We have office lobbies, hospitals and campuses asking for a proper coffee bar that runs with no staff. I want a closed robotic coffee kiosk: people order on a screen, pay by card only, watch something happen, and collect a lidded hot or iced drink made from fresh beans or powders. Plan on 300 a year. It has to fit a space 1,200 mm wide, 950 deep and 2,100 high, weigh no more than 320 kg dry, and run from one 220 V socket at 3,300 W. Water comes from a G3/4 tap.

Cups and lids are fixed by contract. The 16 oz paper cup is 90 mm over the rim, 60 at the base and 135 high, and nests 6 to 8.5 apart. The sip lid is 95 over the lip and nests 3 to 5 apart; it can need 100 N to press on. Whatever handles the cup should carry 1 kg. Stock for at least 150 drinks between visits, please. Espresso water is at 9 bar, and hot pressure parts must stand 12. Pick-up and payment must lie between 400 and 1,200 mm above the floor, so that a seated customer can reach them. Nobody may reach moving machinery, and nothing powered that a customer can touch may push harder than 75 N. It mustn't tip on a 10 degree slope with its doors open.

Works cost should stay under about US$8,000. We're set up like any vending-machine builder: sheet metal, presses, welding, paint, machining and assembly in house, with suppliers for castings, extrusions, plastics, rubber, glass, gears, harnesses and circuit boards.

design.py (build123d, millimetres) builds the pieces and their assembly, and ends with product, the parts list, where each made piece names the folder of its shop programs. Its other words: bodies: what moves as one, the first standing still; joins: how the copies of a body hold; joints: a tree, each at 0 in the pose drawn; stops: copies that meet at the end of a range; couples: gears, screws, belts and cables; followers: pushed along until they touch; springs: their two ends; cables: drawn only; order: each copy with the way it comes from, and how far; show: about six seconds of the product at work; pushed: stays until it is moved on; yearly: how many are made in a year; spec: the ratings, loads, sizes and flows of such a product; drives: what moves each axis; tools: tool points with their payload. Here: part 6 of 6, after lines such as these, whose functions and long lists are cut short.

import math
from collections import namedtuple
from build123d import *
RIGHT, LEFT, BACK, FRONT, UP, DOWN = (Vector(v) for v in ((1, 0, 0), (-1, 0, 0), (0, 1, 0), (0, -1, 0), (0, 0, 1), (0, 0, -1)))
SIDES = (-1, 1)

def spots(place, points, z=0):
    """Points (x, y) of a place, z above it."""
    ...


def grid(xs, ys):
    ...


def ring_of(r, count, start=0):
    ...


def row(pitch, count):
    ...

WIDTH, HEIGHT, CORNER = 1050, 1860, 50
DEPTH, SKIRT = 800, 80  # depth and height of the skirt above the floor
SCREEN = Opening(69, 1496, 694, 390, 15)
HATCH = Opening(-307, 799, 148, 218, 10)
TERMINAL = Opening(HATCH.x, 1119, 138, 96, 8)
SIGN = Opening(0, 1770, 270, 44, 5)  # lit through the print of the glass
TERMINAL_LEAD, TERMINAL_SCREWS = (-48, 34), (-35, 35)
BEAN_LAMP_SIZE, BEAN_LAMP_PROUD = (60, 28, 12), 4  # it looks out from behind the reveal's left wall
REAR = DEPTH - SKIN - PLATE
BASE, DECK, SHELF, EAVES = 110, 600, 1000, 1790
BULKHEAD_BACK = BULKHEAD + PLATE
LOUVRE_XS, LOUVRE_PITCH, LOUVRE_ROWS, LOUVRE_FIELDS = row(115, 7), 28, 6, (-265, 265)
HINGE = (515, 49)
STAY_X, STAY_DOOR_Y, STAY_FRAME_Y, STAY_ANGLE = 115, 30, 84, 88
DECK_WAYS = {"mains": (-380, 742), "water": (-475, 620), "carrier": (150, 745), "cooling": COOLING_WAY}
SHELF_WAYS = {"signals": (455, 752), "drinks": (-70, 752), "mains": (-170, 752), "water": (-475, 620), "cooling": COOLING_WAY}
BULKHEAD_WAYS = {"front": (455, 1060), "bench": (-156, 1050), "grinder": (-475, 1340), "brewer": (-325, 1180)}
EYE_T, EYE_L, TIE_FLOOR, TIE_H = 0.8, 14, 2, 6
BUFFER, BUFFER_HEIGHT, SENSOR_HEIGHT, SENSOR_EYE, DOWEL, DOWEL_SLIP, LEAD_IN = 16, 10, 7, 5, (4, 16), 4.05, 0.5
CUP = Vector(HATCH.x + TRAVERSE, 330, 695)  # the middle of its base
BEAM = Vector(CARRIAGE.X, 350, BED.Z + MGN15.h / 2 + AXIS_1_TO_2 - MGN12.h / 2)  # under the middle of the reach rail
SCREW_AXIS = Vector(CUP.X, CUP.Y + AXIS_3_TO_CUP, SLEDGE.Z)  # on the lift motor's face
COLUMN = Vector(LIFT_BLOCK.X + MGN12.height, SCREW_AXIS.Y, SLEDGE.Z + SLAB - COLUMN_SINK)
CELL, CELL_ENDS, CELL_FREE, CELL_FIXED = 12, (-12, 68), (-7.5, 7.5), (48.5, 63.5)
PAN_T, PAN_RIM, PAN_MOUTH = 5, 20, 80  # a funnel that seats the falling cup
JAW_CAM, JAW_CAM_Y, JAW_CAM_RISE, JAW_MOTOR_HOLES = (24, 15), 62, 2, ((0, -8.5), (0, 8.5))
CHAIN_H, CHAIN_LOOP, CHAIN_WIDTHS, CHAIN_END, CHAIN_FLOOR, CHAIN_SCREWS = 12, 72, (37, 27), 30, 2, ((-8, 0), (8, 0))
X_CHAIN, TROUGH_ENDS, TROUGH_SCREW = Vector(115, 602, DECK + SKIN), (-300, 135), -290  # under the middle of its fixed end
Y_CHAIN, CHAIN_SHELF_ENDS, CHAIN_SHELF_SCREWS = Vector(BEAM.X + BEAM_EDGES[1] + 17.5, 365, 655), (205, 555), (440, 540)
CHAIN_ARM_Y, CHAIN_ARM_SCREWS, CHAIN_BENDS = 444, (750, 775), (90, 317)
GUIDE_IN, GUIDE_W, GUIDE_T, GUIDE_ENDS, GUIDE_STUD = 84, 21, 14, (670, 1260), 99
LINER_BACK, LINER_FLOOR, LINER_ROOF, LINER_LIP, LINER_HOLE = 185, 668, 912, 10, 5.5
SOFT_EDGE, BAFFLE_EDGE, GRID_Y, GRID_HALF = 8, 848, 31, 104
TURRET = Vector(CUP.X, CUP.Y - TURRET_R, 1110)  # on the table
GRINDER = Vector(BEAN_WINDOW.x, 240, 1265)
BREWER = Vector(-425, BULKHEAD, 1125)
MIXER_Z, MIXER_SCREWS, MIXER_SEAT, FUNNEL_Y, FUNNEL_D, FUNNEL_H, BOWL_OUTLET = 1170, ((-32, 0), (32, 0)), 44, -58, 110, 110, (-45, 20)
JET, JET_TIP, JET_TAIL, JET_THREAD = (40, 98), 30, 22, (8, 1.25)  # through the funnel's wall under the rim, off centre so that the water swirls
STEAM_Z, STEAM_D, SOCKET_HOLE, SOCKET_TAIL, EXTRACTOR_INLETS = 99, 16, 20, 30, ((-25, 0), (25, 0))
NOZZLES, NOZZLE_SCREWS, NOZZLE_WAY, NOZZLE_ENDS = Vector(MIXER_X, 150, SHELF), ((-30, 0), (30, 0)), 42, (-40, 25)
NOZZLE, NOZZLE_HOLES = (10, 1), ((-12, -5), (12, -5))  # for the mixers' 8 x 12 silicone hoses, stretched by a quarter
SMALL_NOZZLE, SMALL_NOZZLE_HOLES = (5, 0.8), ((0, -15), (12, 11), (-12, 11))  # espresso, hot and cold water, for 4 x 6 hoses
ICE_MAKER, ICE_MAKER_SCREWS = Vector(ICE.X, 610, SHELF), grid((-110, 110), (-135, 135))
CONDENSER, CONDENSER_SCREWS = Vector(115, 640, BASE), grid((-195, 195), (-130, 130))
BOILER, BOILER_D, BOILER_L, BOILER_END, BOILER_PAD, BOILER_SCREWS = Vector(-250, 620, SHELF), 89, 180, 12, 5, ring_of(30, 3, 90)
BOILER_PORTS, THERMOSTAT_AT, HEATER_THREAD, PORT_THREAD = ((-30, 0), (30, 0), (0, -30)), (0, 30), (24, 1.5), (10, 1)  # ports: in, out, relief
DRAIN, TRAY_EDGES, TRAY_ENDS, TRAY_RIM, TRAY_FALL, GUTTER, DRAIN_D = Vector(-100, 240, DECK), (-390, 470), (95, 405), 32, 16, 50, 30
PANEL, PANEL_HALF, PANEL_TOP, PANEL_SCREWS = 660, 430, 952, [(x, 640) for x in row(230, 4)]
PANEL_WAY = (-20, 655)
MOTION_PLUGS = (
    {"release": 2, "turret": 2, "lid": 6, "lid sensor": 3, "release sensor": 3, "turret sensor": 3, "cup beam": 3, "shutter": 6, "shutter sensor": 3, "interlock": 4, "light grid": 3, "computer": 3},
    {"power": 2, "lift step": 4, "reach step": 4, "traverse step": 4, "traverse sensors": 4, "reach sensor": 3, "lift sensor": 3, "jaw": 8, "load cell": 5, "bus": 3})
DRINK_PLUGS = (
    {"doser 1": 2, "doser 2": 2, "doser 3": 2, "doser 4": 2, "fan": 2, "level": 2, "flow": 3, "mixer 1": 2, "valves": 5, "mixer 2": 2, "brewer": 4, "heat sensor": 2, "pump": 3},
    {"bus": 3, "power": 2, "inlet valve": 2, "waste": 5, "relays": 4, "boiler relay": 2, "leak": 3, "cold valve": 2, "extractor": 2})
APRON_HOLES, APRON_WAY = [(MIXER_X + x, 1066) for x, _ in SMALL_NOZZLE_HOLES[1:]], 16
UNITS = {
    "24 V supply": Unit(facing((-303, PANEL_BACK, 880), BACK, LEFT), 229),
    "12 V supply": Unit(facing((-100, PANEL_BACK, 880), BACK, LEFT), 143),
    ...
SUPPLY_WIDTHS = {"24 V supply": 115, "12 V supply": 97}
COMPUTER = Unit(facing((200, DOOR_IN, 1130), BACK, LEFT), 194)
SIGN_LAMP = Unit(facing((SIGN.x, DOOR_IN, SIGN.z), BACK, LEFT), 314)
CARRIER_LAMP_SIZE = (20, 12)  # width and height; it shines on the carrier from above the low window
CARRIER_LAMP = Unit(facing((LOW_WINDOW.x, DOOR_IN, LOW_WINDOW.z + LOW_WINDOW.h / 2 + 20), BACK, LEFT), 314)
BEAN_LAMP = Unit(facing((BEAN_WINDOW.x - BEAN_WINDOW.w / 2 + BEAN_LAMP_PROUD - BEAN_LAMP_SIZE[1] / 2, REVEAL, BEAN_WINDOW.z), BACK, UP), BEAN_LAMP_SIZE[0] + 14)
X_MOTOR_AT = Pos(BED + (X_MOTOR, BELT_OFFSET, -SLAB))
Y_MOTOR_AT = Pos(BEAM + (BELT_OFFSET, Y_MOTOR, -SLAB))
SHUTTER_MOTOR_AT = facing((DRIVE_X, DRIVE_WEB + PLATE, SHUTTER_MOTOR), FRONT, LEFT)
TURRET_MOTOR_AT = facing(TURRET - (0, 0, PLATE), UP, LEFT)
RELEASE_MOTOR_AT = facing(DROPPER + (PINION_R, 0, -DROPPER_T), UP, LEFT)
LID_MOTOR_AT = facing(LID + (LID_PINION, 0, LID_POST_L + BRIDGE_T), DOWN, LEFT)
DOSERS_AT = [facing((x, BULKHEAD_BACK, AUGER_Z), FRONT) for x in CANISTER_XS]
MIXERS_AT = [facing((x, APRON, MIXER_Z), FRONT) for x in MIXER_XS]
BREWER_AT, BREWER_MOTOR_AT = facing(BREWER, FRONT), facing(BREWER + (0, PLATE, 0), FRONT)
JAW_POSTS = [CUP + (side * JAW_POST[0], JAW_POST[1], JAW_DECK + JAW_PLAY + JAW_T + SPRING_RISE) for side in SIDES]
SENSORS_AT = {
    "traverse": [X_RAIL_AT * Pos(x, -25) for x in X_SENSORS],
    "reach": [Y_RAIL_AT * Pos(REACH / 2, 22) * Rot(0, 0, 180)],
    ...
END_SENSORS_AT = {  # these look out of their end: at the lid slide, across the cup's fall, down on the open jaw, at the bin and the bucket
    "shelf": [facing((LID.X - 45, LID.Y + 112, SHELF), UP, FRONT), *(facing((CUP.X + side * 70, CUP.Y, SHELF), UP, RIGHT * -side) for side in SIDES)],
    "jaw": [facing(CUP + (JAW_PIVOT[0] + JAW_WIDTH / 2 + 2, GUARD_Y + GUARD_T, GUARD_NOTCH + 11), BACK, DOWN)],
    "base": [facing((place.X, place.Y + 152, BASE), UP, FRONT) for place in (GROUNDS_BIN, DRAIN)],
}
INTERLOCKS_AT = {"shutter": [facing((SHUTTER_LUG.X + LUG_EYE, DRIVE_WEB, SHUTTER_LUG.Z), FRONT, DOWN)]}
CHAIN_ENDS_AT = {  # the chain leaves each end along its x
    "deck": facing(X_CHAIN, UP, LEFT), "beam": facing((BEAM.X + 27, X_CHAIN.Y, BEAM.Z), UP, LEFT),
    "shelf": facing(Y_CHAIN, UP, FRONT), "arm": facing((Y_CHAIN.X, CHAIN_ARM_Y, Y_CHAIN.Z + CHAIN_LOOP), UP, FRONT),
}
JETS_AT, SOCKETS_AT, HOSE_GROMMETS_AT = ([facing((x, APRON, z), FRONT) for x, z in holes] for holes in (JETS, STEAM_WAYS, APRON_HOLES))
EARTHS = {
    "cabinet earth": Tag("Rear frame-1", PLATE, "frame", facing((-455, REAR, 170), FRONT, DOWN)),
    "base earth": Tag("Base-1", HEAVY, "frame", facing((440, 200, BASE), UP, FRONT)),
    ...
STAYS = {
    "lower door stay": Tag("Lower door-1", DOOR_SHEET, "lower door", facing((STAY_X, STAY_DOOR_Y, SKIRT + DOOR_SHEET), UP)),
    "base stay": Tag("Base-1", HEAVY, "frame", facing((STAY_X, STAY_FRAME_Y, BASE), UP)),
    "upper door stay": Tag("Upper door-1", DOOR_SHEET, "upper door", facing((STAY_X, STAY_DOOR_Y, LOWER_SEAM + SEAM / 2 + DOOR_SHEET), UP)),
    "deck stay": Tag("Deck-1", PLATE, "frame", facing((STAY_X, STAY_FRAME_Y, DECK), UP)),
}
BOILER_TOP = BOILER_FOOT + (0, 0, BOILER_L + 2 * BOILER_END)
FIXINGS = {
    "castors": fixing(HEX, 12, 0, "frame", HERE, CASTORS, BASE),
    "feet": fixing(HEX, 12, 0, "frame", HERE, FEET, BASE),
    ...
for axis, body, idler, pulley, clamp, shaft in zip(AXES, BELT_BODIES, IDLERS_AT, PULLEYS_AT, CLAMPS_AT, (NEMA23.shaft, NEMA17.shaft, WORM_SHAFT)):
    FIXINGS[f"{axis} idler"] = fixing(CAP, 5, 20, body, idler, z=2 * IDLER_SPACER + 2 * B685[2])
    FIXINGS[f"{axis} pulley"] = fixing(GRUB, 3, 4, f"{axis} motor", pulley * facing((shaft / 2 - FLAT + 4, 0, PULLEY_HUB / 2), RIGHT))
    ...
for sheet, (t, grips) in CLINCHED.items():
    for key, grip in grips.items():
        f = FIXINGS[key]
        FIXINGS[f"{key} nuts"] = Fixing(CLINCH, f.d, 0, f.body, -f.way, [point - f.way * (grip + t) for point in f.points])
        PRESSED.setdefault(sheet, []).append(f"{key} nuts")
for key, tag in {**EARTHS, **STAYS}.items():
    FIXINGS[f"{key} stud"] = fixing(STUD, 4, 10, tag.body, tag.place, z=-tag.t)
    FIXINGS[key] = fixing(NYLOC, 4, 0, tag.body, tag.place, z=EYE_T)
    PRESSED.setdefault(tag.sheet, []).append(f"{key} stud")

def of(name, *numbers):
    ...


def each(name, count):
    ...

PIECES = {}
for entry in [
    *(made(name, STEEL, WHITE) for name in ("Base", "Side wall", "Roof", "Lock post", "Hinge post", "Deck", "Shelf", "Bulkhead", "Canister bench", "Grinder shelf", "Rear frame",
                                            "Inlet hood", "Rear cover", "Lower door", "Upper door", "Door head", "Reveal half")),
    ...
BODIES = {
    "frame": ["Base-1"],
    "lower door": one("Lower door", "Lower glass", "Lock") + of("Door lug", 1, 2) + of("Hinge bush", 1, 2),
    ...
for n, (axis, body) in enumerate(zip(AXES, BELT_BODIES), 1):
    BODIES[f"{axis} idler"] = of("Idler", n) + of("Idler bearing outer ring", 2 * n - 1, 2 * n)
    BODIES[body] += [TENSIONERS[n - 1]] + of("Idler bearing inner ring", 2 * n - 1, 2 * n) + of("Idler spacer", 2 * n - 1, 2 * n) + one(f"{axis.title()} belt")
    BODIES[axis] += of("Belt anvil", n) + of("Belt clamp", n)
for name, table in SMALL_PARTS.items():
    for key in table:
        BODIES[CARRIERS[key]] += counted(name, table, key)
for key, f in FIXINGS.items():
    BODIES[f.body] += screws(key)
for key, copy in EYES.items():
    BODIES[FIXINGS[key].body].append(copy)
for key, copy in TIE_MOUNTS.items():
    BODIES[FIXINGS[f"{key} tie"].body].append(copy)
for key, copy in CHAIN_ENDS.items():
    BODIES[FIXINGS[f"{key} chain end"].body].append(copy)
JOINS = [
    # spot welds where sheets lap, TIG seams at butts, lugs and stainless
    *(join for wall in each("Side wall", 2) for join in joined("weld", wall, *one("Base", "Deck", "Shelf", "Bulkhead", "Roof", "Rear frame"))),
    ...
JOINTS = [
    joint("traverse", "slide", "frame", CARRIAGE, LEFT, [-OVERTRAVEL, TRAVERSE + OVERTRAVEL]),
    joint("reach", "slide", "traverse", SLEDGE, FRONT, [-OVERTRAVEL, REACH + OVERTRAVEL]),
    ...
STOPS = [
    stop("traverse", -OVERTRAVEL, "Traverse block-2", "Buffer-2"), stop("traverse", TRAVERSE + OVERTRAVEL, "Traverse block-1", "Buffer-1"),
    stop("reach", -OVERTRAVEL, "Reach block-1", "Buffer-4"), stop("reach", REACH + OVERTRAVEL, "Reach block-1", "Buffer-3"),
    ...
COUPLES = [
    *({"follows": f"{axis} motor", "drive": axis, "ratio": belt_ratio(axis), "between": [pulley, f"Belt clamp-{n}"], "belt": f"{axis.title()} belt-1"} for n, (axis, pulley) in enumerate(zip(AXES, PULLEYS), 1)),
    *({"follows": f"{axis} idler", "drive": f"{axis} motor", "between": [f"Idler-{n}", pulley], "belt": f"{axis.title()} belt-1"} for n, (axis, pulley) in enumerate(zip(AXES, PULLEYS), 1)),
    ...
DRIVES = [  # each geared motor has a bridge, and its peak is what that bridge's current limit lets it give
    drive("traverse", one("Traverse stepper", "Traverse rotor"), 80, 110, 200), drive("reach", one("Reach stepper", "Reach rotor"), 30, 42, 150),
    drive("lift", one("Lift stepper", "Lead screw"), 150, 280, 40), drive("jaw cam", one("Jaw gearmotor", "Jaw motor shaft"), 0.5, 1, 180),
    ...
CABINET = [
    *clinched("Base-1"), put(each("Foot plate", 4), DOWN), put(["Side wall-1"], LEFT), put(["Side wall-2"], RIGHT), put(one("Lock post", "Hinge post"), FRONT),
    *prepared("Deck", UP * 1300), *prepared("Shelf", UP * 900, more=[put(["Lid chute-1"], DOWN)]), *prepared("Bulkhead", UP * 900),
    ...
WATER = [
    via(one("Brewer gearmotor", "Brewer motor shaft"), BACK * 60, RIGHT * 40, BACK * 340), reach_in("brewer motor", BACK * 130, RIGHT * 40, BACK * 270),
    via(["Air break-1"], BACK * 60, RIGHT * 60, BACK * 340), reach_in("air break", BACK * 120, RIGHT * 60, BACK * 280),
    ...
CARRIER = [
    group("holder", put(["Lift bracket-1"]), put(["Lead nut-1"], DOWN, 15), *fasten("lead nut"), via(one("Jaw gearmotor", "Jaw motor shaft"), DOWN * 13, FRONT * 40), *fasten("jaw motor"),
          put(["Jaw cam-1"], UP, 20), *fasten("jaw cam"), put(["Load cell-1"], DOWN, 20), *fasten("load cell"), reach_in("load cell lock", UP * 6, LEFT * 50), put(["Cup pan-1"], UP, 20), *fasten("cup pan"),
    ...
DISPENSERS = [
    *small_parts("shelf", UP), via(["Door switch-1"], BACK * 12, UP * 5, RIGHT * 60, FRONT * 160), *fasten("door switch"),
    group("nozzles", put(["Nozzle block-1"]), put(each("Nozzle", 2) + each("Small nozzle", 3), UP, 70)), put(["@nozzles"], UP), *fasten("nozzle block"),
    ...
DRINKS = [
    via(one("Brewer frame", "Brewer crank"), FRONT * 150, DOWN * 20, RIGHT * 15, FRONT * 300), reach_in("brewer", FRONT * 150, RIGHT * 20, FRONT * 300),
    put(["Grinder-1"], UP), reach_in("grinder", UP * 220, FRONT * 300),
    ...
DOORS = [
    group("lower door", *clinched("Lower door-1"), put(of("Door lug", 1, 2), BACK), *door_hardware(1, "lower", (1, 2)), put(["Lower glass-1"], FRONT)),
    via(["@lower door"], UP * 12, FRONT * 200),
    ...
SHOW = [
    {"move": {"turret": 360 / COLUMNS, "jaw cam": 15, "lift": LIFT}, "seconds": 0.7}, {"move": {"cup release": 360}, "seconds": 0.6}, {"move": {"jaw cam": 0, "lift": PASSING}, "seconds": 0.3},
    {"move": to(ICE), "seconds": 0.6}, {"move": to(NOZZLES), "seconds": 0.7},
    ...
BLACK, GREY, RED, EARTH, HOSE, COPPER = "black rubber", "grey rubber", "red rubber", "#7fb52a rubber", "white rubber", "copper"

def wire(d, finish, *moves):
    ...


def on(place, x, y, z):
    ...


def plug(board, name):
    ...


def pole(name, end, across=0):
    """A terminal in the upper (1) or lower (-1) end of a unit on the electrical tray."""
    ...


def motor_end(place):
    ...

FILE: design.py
def sensor_end(key, k=0, table=SENSORS_AT):
    return on(table[key][k], -18, 0, SENSOR_HEIGHT / 2)


def into(point, *axes):
    """Moves along the axes, in that order, that end at point."""
    return [(axis, tuple(point)["xyz".index(axis)]) for axis in axes]


def from_drink_board(name, z):
    """From a plug, behind the tray's roof and through the shelf, up to z."""
    (x, y), k = SHELF_WAYS["drinks"], [*DRINK_PLUGS[0], "leak", "cold valve", "extractor"].index(name)
    return plug(1, name), ("y", y - 2 + 1.7 * k), ("x", x + row(5, 3)[k % 3]), ("z", z)


def from_motion_board(name, y, start=None):
    """From a plug of the upper row through the shelf and the bulkhead, forward to y."""
    lane = row(4, 14)[[*MOTION_PLUGS[0], "12 V", "earth"].index(name)]
    (x, back), (_, z) = SHELF_WAYS["signals"], BULKHEAD_WAYS["front"]
    return *(start or [plug(0, name)]), ("y", back + lane), ("x", x), ("z", z + lane), ("y", y)


def over_hinge(k):
    """Up beside the hinge line, where the cable twists as the door opens."""
    return (455 + 4.4 * k, 76, 1120), (455 + 4.4 * k, 52, 1150), "upper door", (490, (34, 29.4, 24.8, 20.2, 15.6, 38.6, 43.2)[k], 1190), ("z", 1222)


def chain(fixed, moving, bend):
    (start, end), (carrier, carried) = (on(CHAIN_ENDS_AT[key], CHAIN_END / 2, 0, CHAIN_H / 2) for key in (fixed, moving)), (FIXINGS[f"{key} chain end"].body for key in (fixed, moving))
    way, r = on(CHAIN_ENDS_AT[fixed], 1, 0, 0) - CHAIN_ENDS_AT[fixed].position, (end.Z - start.Z) / 2
    low = start + way * (start.dot(-way) - bend)
    turn = [[carrier, low + UP * r + way * x + UP * z, UP * (x / r) - way * (z / r)] for x, z in ring_of(r, 8, -90)[:5]]
    return {"d": CHAIN_H, "finish": "black plastic", "through": [[carrier, start, way], *turn, [carried, end, -way]]}


def half_turn(centre, way):
    """The corners of a cable round a chain's bend, from the lower run to the upper."""
    return [centre + way * x + UP * z for x, z in ring_of(0.54 * CHAIN_LOOP, 8, -67.5)[:4]]


def to_carrier(k, start, *first):
    """Through the tray, into the traverse chain's fixed end, and out of its other end on the reach beam."""
    lane, low = X_CHAIN.Y - row(4.8, 6)[k], X_CHAIN.Z + CHAIN_H / 2 + 1
    return (start, *first, ("z", PANEL_WAY[1] + row(5.5, 6)[k]), ("x", PANEL_WAY[0]), ("y", PANEL - 15), ("x", X_CHAIN.X + 55 + 6 * k), ("z", low), ("y", lane),
            *half_turn(Vector(CHAIN_BENDS[0], lane, low + CHAIN_LOOP / 2), LEFT), "traverse", ("x", BEAM.X), ("x", Y_CHAIN.X + 4.8 * (k - 2.5)))


def to_column(k):
    """Along the chain shelf, through the reach chain and out behind the lift column."""
    x, low = Y_CHAIN.X + 4.8 * (k - 2.5), Y_CHAIN.Z + CHAIN_H / 2 + 1
    return ("y", 560), (x, 520, low), *half_turn(Vector(x, CHAIN_BENDS[1], low + CHAIN_LOOP / 2), FRONT), "reach", ("y", CHAIN_ARM_Y - CHAIN_END), ("y", 472 + 5 * k)


def to_lift(k, x):
    """Up the column's back past its tie, and down in a loop to the lift."""
    return (("x", COLUMN.X + 5 * k - 7), ("z", 880), ("x", x), (x, 455, 815), "lift", (x, 425, 750))


def tag_end(key):
    return on({**EARTHS, **STAYS}[key].place, EYE_L, 0, 2)


def stay_rope(door, floor):
    """It lies in the shut door as one long bight, and is taut at STAY_ANGLE."""
    start, end = tag_end(f"{door} door stay"), tag_end(f"{floor} stay")
    swung = Vector(*HINGE, start.Z) + (Vector(STAY_X, STAY_DOOR_Y) - HINGE).rotate(Axis.Z, STAY_ANGLE)
    taut = (swung - (STAY_X, STAY_FRAME_Y, end.Z)).length - 2 * EYE_L
    bight, top = start.X + (taut - 24) / 2, max(start.Z, end.Z) + 1
    return wire(2, "stainless steel", f"{door} door", start, "frame", ("x", bight), ("y", 50), (bight - 100, 50, top), (end.X + 50, end.Y, top), end)


def to_bucket(k, *start):
    """A drain hose: down through the shelf and the deck, and across to end above the waste bucket."""
    x, y = WATER_X + row(12, 3)[k], WATER_Y - 4
    return wire(6, HOSE, *start, *into(Vector(x, y, 0), "x", "y"), ("z", 530 - 8 * k), ("y", 560), ("x", DRAIN.X - 60 + 10 * k), ("y", DRAIN.Y + 70), ("z", BASE + 320))


DRIVER_OUT = [on(UNITS[f"{axis} driver"].place, 0, 46, 17) for axis in ("traverse", "reach", "lift")]
DRIVER_IN = [pole(f"{axis} driver", 1, -20) for axis in ("traverse", "reach", "lift")]
DRIVER_FEED = [pole(f"{axis} driver", 1, 20) for axis in ("traverse", "reach", "lift")]
SUPPLY_24, SUPPLY_12 = (lambda x, key=key, width=width: on(UNITS[key].place, x, 7 - width / 2, 18) for key, width in SUPPLY_WIDTHS.items())
NOZZLE_TOPS, (ESPRESSO, HOT_WATER, COLD_WATER) = (spots(Pos(NOZZLES), holes, NOZZLE_ENDS[1]) for holes in (NOZZLE_HOLES, SMALL_NOZZLE_HOLES))
COLD_IN, COLD_ON, COLD_OUT = spots(UNITS["cold valve"].place, ((14, 15), (-14, 15), (0, -15)), 13)
SHELF_SENSORS, BASE_SENSORS = ([sensor_end(key, k, END_SENSORS_AT) for k in range(len(END_SENSORS_AT[key]))] for key in ("shelf", "base"))
GRID_PLUGS = [Vector(HATCH.x + side * (GUIDE_STUD - 14), GRID_Y + 9, LINER_ROOF - 30) for side in SIDES]
BOILER_IN, BOILER_OUT, RELIEF = spots(Pos(BOILER_TOP), BOILER_PORTS, 20)
THERMOSTAT = BOILER_TOP + (*THERMOSTAT_AT, 13)
BEAN_LAMP_PLUG = on(BEAN_LAMP.place, 15, -BEAN_LAMP_SIZE[1] / 2, BEAN_LAMP_SIZE[2] / 2)
VALVE_OUTS = spots(UNITS["valve block"].place, grid(row(34, 4)[::-1], (-15,)), 13)
BENCH_X, BENCH_Z = BULKHEAD_WAYS["bench"]
MAINS_X, MAINS_Y = SHELF_WAYS["mains"]
WATER_X, WATER_Y = SHELF_WAYS["water"]
COOLING_X, COOLING_Y = SHELF_WAYS["cooling"]

# Supply rails
#   220 V 15 A: cord, power inlet (fuses, main switch), leakage breaker, noise filter, terminal block. From there: both supplies, the heater
#     (12.3 A, through the boiler relay and the thermostat), and through the block's three relays the grinder (1.6 A), the ice unit (1.4 A) and its gate.
#     The heater rests while the grinder runs, so that 15 A holds.
#   Earth: from the inlet to the cabinet's stud first; from the block's bar to the tray, both covers and the upper door; from the base to the lower door.
#     The cables of the heater, grinder, ice unit and both supplies carry an earth core.
#   24 V 14.6 A: drive supply, then the contactor, whose coil the door switch cuts; from it both boards and the three stepper drivers.
#   12 V 8.5 A: computer supply to the computer on the door, which feeds the screen, the terminal, the carrier lamp, the sign and, on from the sign, the bean lamp.
#   5 V and 3.3 V: converters on each board.
# Stepper drivers (4.2 A): traverse 2.8 A, reach 1.7 A, lift 1.7 A; step, direction and enable come from the motion board.
#   The 5 V of their opto inputs runs through the shutter's interlock: with the shutter off its seat they hold, and no step can reach them.
# Motion board: a DRV8871 bridge each for the jaw, shutter, turret, release and lid motors, limited to 0.3, 0.47, 0.5, 0.8 and 0.65 A; the jaw's, shutter's and lid's encoders;
#   an HX711 for the load cell; inputs for the traverse, reach, lift, jaw, shutter, turret, release and lid sensors, the interlock's second contact, the light grid
#   and the cup beam; RS-485 to the computer and the drink board, with a TVS array at each plug. The shutter closes at 50 mm/s and only with the light grid clear, and opens again if the grid breaks or the encoder lags.
# Drink board: a DRV8871 bridge each for four dosers (limited to 0.78 A) and the brewer (1.25 A), which can back out of a jam; a fuse and a MOSFET each for two mixers
#   and the pump; a MOSFET each for fan, extractor, six valves and four relays; inputs for the float switch, the flow meter, the brewer's cam switch, the heater's NTC,
#   the leak sensor, the waste level, the bucket and the bin. A leak, a full bucket, or a missing bucket or bin shuts the inlet valve and stops the pump, the ice unit and sales.
#   Each cable below starts at the plug of its name.
# No axis has a brake: the worm gears lock themselves, and the lift's 19 N turn its screw with 5 N mm, against 15 of the stepper's detent torque.
CABLES = [
    # mains
    wire(9, BLACK, on(UNITS["power inlet"].place, 32, 0, 0), ("y", DEPTH + 70), ("z", 4.5), ("y", DEPTH + 260)),
    wire(8, BLACK, on(UNITS["power inlet"].place, -20, 0, 45), ("y", 705), ("z", 300), (*DECK_WAYS["mains"], 400), ("z", 640), (pole("breaker", -1).X, pole("breaker", -1).Y, 640), pole("breaker", -1)),
    wire(8, BLACK, pole("breaker", 1), ("z", 800), *into(pole("noise filter", 1), "x", "z")),
    wire(8, BLACK, pole("noise filter", -1), ("z", 625), *into(pole("terminals", -1, -10), "x", "z")),
    wire(4, BLACK, pole("terminals", 1, -15), ("z", 790), *into(pole("boiler relay", 1, 12), "x", "z")),
    *(wire(6, BLACK, pole("terminals", 1, across), ("z", 794), ("y", 724), (end.X, 724, end.Z), end) for across, end in ((-8, SUPPLY_24(-30)), (0, SUPPLY_12(10)))),
    wire(4, BLACK, pole("boiler relay", -1, 10), ("z", 650), ("y", MAINS_Y), ("z", 1255), (THERMOSTAT.X + 5, THERMOSTAT.Y, 1255), THERMOSTAT + (5, 0, 0)),
    wire(3, BLACK, THERMOSTAT + (-5, 0, 0), ("z", 1262), *into(BOILER_TOP + (-5, 5, 30), "y", "z")),
    wire(6, BLACK, pole("terminals", 1, 8), ("z", 795), ("y", MAINS_Y + 12), ("x", MAINS_X), ("z", 1275), (BOILER.X + 6, BOILER.Y, 1275), BOILER_TOP + (6, 0, 30)),
    wire(6, BLACK, pole("terminals", 1, 16), ("z", 803), ("y", MAINS_Y + 2), ("x", MAINS_X + 10), ("z", BULKHEAD_WAYS["grinder"][1]), ("x", BULKHEAD_WAYS["grinder"][0]), ("y", GRINDER.Y), ("x", GRINDER.X - 49)),
    wire(6, BLACK, pole("terminals", -1, 10), ("z", 640), ("y", MAINS_Y + 22), ("x", MAINS_X), ("z", SHELF + 50), ("x", ICE_MAKER.X), ("y", ICE_MAKER.Y + 110)),
    wire(5, GREY, pole("terminals", -1, 17), ("z", 632), ("y", MAINS_Y + 16), ("x", MAINS_X + 14), ("z", SHELF + 70), ("x", ICE_MAKER.X - 60), ("y", ICE_MAKER.Y + 110)),  # the ice gate
    wire(6, BLACK, ICE_MAKER + (95, 80, 50), ("x", 300), ("z", 1130), ("x", COOLING_X - 4), ("z", 440), *into(CONDENSER + (-7.5, -50, 110), "y", "z", "x")),
    wire(3, EARTH, on(UNITS["power inlet"].place, -40, -27, 12), ("z", 125), *into(tag_end("cabinet earth") + (0, -10, -12), "x"), tag_end("cabinet earth") - (0, 0, 8), tag_end("cabinet earth")),
    wire(3, EARTH, pole("terminals", 1, -19), ("z", 785), (tag_end("tray earth").X, tag_end("tray earth").Y, 785), tag_end("tray earth")),
    wire(3, EARTH, pole("terminals", -1, 0), ("z", 615), ("y", 780), *into(tag_end("cover 1 earth") - (0, 0, 20), "x"), tag_end("cover 1 earth") - (0, 0, 15), tag_end("cover 1 earth")),
    wire(3, EARTH, pole("terminals", 1, 12), ("z", 782), ("y", MAINS_Y + 4), ("x", MAINS_X - 16), ("z", 1400), *into(tag_end("cover 2 earth") - (0, 0, 20), "x"), tag_end("cover 2 earth") - (0, 0, 15), tag_end("cover 2 earth")),
    wire(3, EARTH, tag_end("base earth"), ("y", 120), (480, 80, 190), "lower door", (480, 35, 205), tag_end("lower door earth") - (0, -3, 22), tag_end("lower door earth")),
    # 24 V, 12 V and the stop circuit
    wire(5, RED, SUPPLY_24(25), ("y", 720), ("z", 790), ("x", pole("contactor", 1, -10).X), *into(pole("contactor", 1, -10), "y", "z")),
    *(wire(4, RED, pole("contactor", -1, 6 * k - 14), ("z", 645), ("y", 775 + 4.5 * k), ("z", end.Z), *into(end, "x", "y")) for k, end in enumerate((plug(0, "power"), plug(1, "power")))),
    *(wire(4, RED, pole("contactor", -1, 6 * k - 2), ("z", 645), ("y", 784 + 4.5 * k), ("z", 785), *into(end, "x", "y", "z")) for k, end in enumerate(DRIVER_FEED)),
    *(wire(3, finish, pole("contactor", 1, 12 + k), ("z", 805 + k), ("y", 730 + k), ("x", WATER_X + 12 + k), ("y", WATER_Y - 12), ("z", 1240), ("y", 520), ("z", BULKHEAD_WAYS["grinder"][1] - 14),
           ("y", 130 + k), ("z", 1060), ("x", UNITS["door switch"].place.position.X), ("z", SHELF + 24)) for k, finish in ((0, RED), (4, GREY))),
    wire(4, RED, *from_motion_board("12 V", 80, (SUPPLY_12(-25), ("y", 710), ("z", 935))), *over_hinge(0), *into(on(COMPUTER.place, -60, 60, 28), "x", "y", "z")),
    wire(3, EARTH, *from_motion_board("earth", 80, (pole("terminals", 1, 19), ("z", 812), ("y", 720), ("z", 942))), *over_hinge(4), ("x", tag_end("upper door earth").X), tag_end("upper door earth") + (0, 0, 20), tag_end("upper door earth")),
    # the doors
    stay_rope("lower", "base"), stay_rope("upper", "deck"),
    wire(4, GREY, *from_motion_board("computer", 80), *over_hinge(1), *into(on(COMPUTER.place, -40, 60, 29.4), "x", "z")),
    wire(4, BLACK, *from_motion_board("shutter", 80), *over_hinge(2), ("x", -160), ("z", 1105), ("y", motor_end(SHUTTER_MOTOR_AT).Y), *into(motor_end(SHUTTER_MOTOR_AT), "x", "z")),
    wire(3, GREY, *from_motion_board("shutter sensor", 80), *over_hinge(3), ("x", 380), ("z", 1275), ("x", -150), *into(sensor_end("shutter"), "y", "x", "z")),
    wire(4, RED, *from_motion_board("interlock", 80), *over_hinge(6), ("x", 372), ("z", 1280), ("x", -372), (-372, 46.5, 1022), *into(sensor_end("shutter", 0, INTERLOCKS_AT), "x", "z")),
    wire(4, GREY, *from_motion_board("light grid", 80), *over_hinge(5), ("x", 364), ("z", 960), (-150, 60, 960), ("z", GRID_PLUGS[1].Z - 20), *into(GRID_PLUGS[1], "x", "y")),
    wire(4, GREY, "upper door", GRID_PLUGS[1], ("y", 70), ("z", LINER_ROOF + 6), *into(GRID_PLUGS[0], "x", "z", "y")),
    wire(6, BLACK, "upper door", on(COMPUTER.place, 0, 60, 34), ("z", SCREEN.z - 130)),
    wire(3, BLACK, "upper door", on(COMPUTER.place, -20, 60, 12), ("z", 1240), ("x", 450), ("z", SIGN.z), ("x", SIGN_LAMP.span / 2 - 7)),
    wire(3, BLACK, "upper door", on(SIGN_LAMP.place, SIGN_LAMP.span / 2 - 7, 16, 12), ("x", BEAN_LAMP_PLUG.X - 25), *into(BEAN_LAMP_PLUG, "y", "z", "x")),
    wire(3, BLACK, "upper door", on(COMPUTER.place, 50, -60, 6), ("z", on(CARRIER_LAMP.place, 0, CARRIER_LAMP_SIZE[0] / 2, 0).Z)),
    wire(4, BLACK, "upper door", on(COMPUTER.place, 40, 60, 24), ("z", 1268), ("x", TERMINAL.x + TERMINAL_LEAD[0] - 20), ("z", 1190), (TERMINAL.x + TERMINAL_LEAD[0], 29.5, TERMINAL.z + TERMINAL_LEAD[1]), ("y", 0)),
    # the carrier
    *(wire(3, GREY, plug(0, f"{axis} step"), ("y", 700), ("z", 790), (end.X, end.Y, 790), end) for axis, end in zip(("traverse", "reach", "lift"), DRIVER_IN)),
    wire(5, BLACK, DRIVER_OUT[0], ("x", DECK_WAYS["carrier"][0] + 6), ("y", DECK_WAYS["carrier"][1]), ("z", on(X_MOTOR_AT, 0, 0, -49.5).Z), ("y", 600), *into(on(X_MOTOR_AT, 0, 34.5, 0), "x", "y")),
    wire(3, GREY, plug(0, "traverse sensors"), ("y", 724), ("z", 668), ("x", PANEL_WAY[0] - 12), ("y", PANEL - 10), ("z", 612), ("x", -385), ("y", sensor_end("traverse").Y), (-372, sensor_end("traverse").Y, 620), (-300, sensor_end("traverse").Y, sensor_end("traverse").Z), sensor_end("traverse")),
    wire(3, GREY, on(SENSORS_AT["traverse"][0], 8, -4, 3.5), (-195, 461, 615.5), (-170, 448, 615.5), (-140, 448, 602), (290, 448, 602), (320, 448, 615.5), (350, 465, 615.5), sensor_end("traverse", 1)),
    chain("deck", "beam", CHAIN_BENDS[0]), chain("shelf", "arm", CHAIN_BENDS[1]),
    wire(5, BLACK, *to_carrier(5, DRIVER_OUT[1], ("x", DRIVER_OUT[1].X + 19), ("y", 722)), ("z", 627.5), (490, 612, 627.5), *into(on(Y_MOTOR_AT, 0, 27, -33.5), "x", "y")),
    wire(5, BLACK, *to_carrier(4, DRIVER_OUT[2], ("x", DRIVER_OUT[2].X + 19), ("y", 728)), *to_column(4), ("x", SCREW_AXIS.X), *into(SCREW_AXIS + (0, 27, -41.5), "z", "y")),
    wire(3, GREY, *to_carrier(0, plug(0, "reach sensor"), ("y", 704)), ("y", 590), (486.5, 560, 702), ("y", 535), *into(sensor_end("reach"), "x"), (sensor_end("reach").X, 500, sensor_end("reach").Z), sensor_end("reach")),
    wire(3, GREY, *to_carrier(1, plug(0, "lift sensor"), ("y", 708)), *to_column(1), ("x", sensor_end("lift").X), ("z", 790), *into(sensor_end("lift"), "y", "z")),

    wire(5, BLACK, *to_carrier(2, plug(0, "jaw"), ("y", 712)), *to_column(2), *to_lift(2, CUP.X - 42), ("z", 715), ("y", CUP.Y + JAW_CAM_Y + 8), ("x", CUP.X - 9.2)),
    wire(3, GREY, "lift", (CUP.X - 42, 425, 750), (CUP.X - 42, 402, 790), ("z", 830), sensor_end("jaw", 0, END_SENSORS_AT) + (0, 0, 23), sensor_end("jaw", 0, END_SENSORS_AT)),
    wire(3, GREY, *to_carrier(3, plug(0, "load cell"), ("y", 717)), *to_column(3), *to_lift(3, CUP.X - 48), ("z", CUP.Z - PAN_T - CELL / 2), ("y", CUP.Y + 66), ("x", CUP.X - CELL / 2)),
    # cup and lid dispensers
    wire(4, BLACK, *from_motion_board("release", 330), (455, 205, motor_end(RELEASE_MOTOR_AT).Z), *into(motor_end(RELEASE_MOTOR_AT), "x", "y")),
    wire(4, BLACK, *from_motion_board("turret", 220), (455, 105, motor_end(TURRET_MOTOR_AT).Z), *into(motor_end(TURRET_MOTOR_AT), "x", "y")),
    wire(4, BLACK, *from_motion_board("lid", 422), ("x", motor_end(LID_MOTOR_AT).X), (motor_end(LID_MOTOR_AT).X, 330, motor_end(LID_MOTOR_AT).Z), motor_end(LID_MOTOR_AT)),
    wire(3, GREY, *from_motion_board("lid sensor", 422), ("x", SHELF_SENSORS[0].X), SHELF_SENSORS[0] + (0, 30, 0), SHELF_SENSORS[0]),
    wire(3, GREY, *from_motion_board("release sensor", 422), ("x", 230), sensor_end("release") + (-32, 10, 0), sensor_end("release") + (-20, -20, 0), sensor_end("release")),
    wire(3, GREY, *from_motion_board("turret sensor", TURRET.Y - 37), ("x", sensor_end("turret").X), *into(sensor_end("turret"), "z", "y")),
    wire(3, GREY, *from_motion_board("cup beam", 400), SHELF_SENSORS[2] + (24, 30, 0), *into(SHELF_SENSORS[2], "y", "x")),
    wire(3, GREY, SHELF_SENSORS[2], ("x", 446), ("y", 270), ("x", 235), *into(SHELF_SENSORS[1], "y", "x")),
    # drink units
    wire(3, GREY, plug(0, "bus"), ("y", 700), *into(plug(1, "bus"), "x", "y")),
    *(wire(3, BLACK, *from_drink_board(f"doser {n}", 1480 - 5 * n), *into(motor_end(place), "y", "x", "z")) for n, place in enumerate(DOSERS_AT, 1)),
    *(wire(3, BLACK, *from_drink_board(f"mixer {n}", BENCH_Z - 18), ("y", 530), ("x", BENCH_X + 6 * side), ("y", 330), ("z", MIXER_Z), *into(on(place, 0, 0, -70), "x", "y"))
      for n, side, place in zip((1, 2), SIDES, MIXERS_AT)),
    wire(3, BLACK, *from_drink_board("fan", 1720), *into(on(UNITS["fan"].place, -60, 0, 13), "y", "x")),
    wire(3, GREY, *from_drink_board("level", 1600), *into(on(UNITS["air break"].place, -70, 0, 48), "y", "x")),
    wire(3, GREY, *from_drink_board("flow", 1370), ("y", 520), *into(on(UNITS["flow meter"].place, 0, 0, 30), "x", "y")),
    wire(4, BLACK, *from_drink_board("valves", 1170), ("y", 540), *into(on(UNITS["valve block"].place, -51, 0, 66), "x", "y")),
    wire(4, BLACK, *from_drink_board("brewer", 1300), ("y", 590), *into(on(BREWER_MOTOR_AT, 0, 50, -110), "x", "z", "y")),
    wire(3, GREY, *from_drink_board("heat sensor", 1285), *into(BOILER_TOP + (0, -6, 30), "y", "x", "z")),
    wire(4, BLACK, *from_drink_board("pump", 1110), *into(on(UNITS["pump"].place, 0, 0, 74), "x", "z")),
    wire(3, BLACK, *from_drink_board("cold valve", 1075), ("y", 535), *into(on(UNITS["cold valve"].place, 0, 0, 60), "x", "y")),
    wire(3, BLACK, *from_drink_board("extractor", 1225), *into(on(UNITS["extractor"].place, -55, -25, 30), "y", "x")),
    wire(3, GREY, *from_drink_board("leak", 1045), ("y", 548), ("x", -325), on(UNITS["leak sensor"].place, 0, 0, 45), on(UNITS["leak sensor"].place, 0, 0, 14)),
    wire(3, GREY, plug(1, "waste"), ("y", DECK_WAYS["carrier"][1] - 12), ("x", DECK_WAYS["carrier"][0] - 8), ("z", 570), ("y", 260), *into(on(UNITS["waste sensor"].place, 0, -11, 7), "x", "z", "y")),
    wire(3, GREY, on(UNITS["waste sensor"].place, 0, -11, 7), ("y", 210), ("x", DRAIN.X - 30), ("y", 460), ("z", BASE_SENSORS[1].Z), *into(BASE_SENSORS[1], "x", "y")),
    wire(3, GREY, BASE_SENSORS[1], ("y", 440), ("x", -200), ("y", 550), *into(BASE_SENSORS[0], "x", "y")),
    wire(3, BLACK, plug(1, "inlet valve"), ("y", DECK_WAYS["carrier"][1] + 12), ("x", DECK_WAYS["carrier"][0]), ("z", 470), (UNITS["inlet valve"].place.position.X, REAR - 32, 470), on(UNITS["inlet valve"].place, 0, 50, 32)),
    wire(3, GREY, plug(1, "relays"), ("y", 740), ("z", 720), *into(on(UNITS["terminals"].place, 0, 0, 44), "x", "y")),
    wire(3, GREY, plug(1, "boiler relay"), ("y", 760), ("z", 720), *into(on(UNITS["boiler relay"].place, 0, 0, 70), "x", "y")),
    # water, drinks and refrigerant
    wire(8, HOSE, on(UNITS["inlet valve"].place, 0, 0, 50), ("y", 710), ("z", 540), (-300, 640, 540), on(UNITS["water filter"].place, 0, 0, 390)),
    wire(8, HOSE, on(UNITS["water filter"].place, -35, 0, 370), ("x", WATER_X), (WATER_X, WATER_Y + 8, 560), ("z", 1450), (-440, 487, 1450), on(UNITS["air break"].place, 30, -110, 45)),
    wire(6, HOSE, on(UNITS["air break"].place, -30, -110, 45), ("z", 1470), (-380, 460, 1425), on(UNITS["flow meter"].place, 0, 34, 18)),
    wire(6, HOSE, on(UNITS["air break"].place, -70, -70, 60), ("x", -60), (-30, 590, 1480), ICE_MAKER + (-100, -20, 480)),
    wire(6, HOSE, on(UNITS["flow meter"].place, 0, -34, 18), ("z", 1280), ("y", 610), (-370, 610, 1042), on(UNITS["pump"].place, 0, -62, 42)),
    wire(6, HOSE, on(UNITS["pump"].place, 0, -41, 64), ("z", 1125), (-340, 630, 1125), *into(COLD_IN, "y", "x", "z")),
    wire(6, HOSE, COLD_ON, ("z", 1135), (-290, 530, 1135), ("z", 1270), (BOILER_IN.X, BOILER_IN.Y, 1270), BOILER_IN),
    wire(6, HOSE, COLD_OUT, ("z", 1016), ("y", 520), ("x", COLD_WATER.X - 4), (COLD_WATER.X - 4, 440, 1036), (COLD_WATER.X, 260, APRON_HOLES[1][1]), *into(COLD_WATER, "y", "z")),
    wire(6, HOSE, BOILER_OUT, ("z", 1262), ("y", 560), (BOILER_OUT.X, 520, 1220), ("y", 455), ("z", 1185)),
    wire(6, HOSE, VALVE_OUTS[0], ("z", 1125), ("y", 500), (BULKHEAD_WAYS["brewer"][0], 500, 1183), ("y", 390), ("x", BREWER.X + 25)),
    *(wire(6, HOSE, out, ("z", 1125), ("y", 505), (BENCH_X + 16 * side, 505, BENCH_Z), ("y", 370), (tail.X, 310, tail.Z), tail)
      for out, side, tail in zip(VALVE_OUTS[1::2], SIDES, (on(place, 0, 0, -JET_TAIL) for place in JETS_AT))),
    wire(6, HOSE, VALVE_OUTS[2], ("z", 1120), ("y", 515), (HOT_WATER.X, 515, APRON_HOLES[0][1]), *into(HOT_WATER, "y", "z")),
    # the drinks' hoses fall all the way, and run empty
    wire(6, HOSE, on(BREWER_AT, 9, 92, 50), (-340, 390, 1205), (-325, 170, 1135), (-280, ESPRESSO.Y - 4, 1115), ESPRESSO + (0, 0, 55), ESPRESSO),
    *(wire(12, HOSE, outlet, outlet - (0, 0, 28), top + (0, 0, 28), top) for outlet, top in zip((on(place, 0, *BOWL_OUTLET) for place in MIXERS_AT), NOZZLE_TOPS)),
    # steam: from each bowl to the extractor, and from there to a louvre
    *(wire(STEAM_D + 3, HOSE, on(place, 0, 0, -SOCKET_TAIL), ("y", 275), inlet - (0, 40, 0), inlet) for place, inlet in zip(SOCKETS_AT, spots(UNITS["extractor"].place, EXTRACTOR_INLETS[::-1], -20))),
    wire(25, HOSE, (LOUVRE_XS[2], BULKHEAD_BACK + 60, 1250), ("y", 570), (LOUVRE_XS[2], 710, 1187), ("y", REAR)),
    to_bucket(0, on(UNITS["air break"].place, 70, 70, 45), ("x", -505), ("z", 1420), (WATER_X - 12, 550, 1420)),  # overflow
    to_bucket(1, RELIEF + (0, 0, 22), ("z", 1300), (-400, WATER_Y - 4, 1300)),
    to_bucket(2, on(UNITS["valve block"].place, 70, 0, 13), ("x", -270), ("y", 545), ("z", 1100)),  # the brewer's valve vents here
    wire(8, HOSE, ICE_MAKER + (100, -20, 345), ("x", COOLING_X), ("y", COOLING_Y - 20), ("z", 520), ("y", 590), ("x", DRAIN.X + 40), ("y", DRAIN.Y + 70), ("z", BASE + 320)),  # melt water
    wire(6, COPPER, ICE_MAKER + (55, -30, 160), ("x", COOLING_X - 6), ("y", COOLING_Y), ("z", 460), CONDENSER + (110, 110, 350), ("z", BASE + 290)),
    wire(10, BLACK, ICE_MAKER + (55, -30, 280), ("x", COOLING_X + 12), ("y", COOLING_Y + 4), ("z", 480), *into(CONDENSER + (-90, -50, 207), "y", "x", "z")),
]

product = {
    "name": "Robotic coffee bar kiosk",
    "yearly": 300,
    "pieces": PIECES,
    "bodies": BODIES,
    "joins": JOINS,
    "joints": JOINTS,
    "stops": STOPS,
    "couples": COUPLES,
    "followers": [*({"joint": f"{side} jaw", "between": [f"Jaw-{n}", "Jaw cam-1"], "toward": -1} for n, side in enumerate(("left", "right"), 1)),
                  *({"joint": f"agitator {n}", "between": of("Agitator wheel", n) + of("Auger", n), "pushed": True} for n in (1, 2, 3, 4))],
    "springs": [{"copy": "Jaw spring-1", "from": ["left jaw", JAW_POSTS[0] + (1.5, 0, 0)], "to": ["right jaw", JAW_POSTS[1] - (1.5, 0, 0)]}],
    "drives": DRIVES,
    "tools": [{"on": "Cup pan-1", "at": CUP, "payload_kg": 1}],
    "cables": CABLES,
    "order": CABINET + WATER + CARRIER + DISPENSERS + DRINKS + DOORS,
    "show": SHOW,
    "spec": {"size": [WIDTH, None, HEIGHT], "grams": 280000, "volts": 220, "watts": 3300,
             "hot": {"Heater-1": 130, **dict.fromkeys(each("Boiler fitting", 2), 95)}, "loads": [{"in": "Boiler shell-1", "bar": 12}, {"on": "Cup pan-1", "newtons": 100, "way": DOWN, "at": CUP}],
             "flows": [{"of": "water", "bar": 9, "in": BOILER_IN - (0, 0, 3), "out": BOILER_OUT - (0, 0, 3), "bore": 4}]},
}
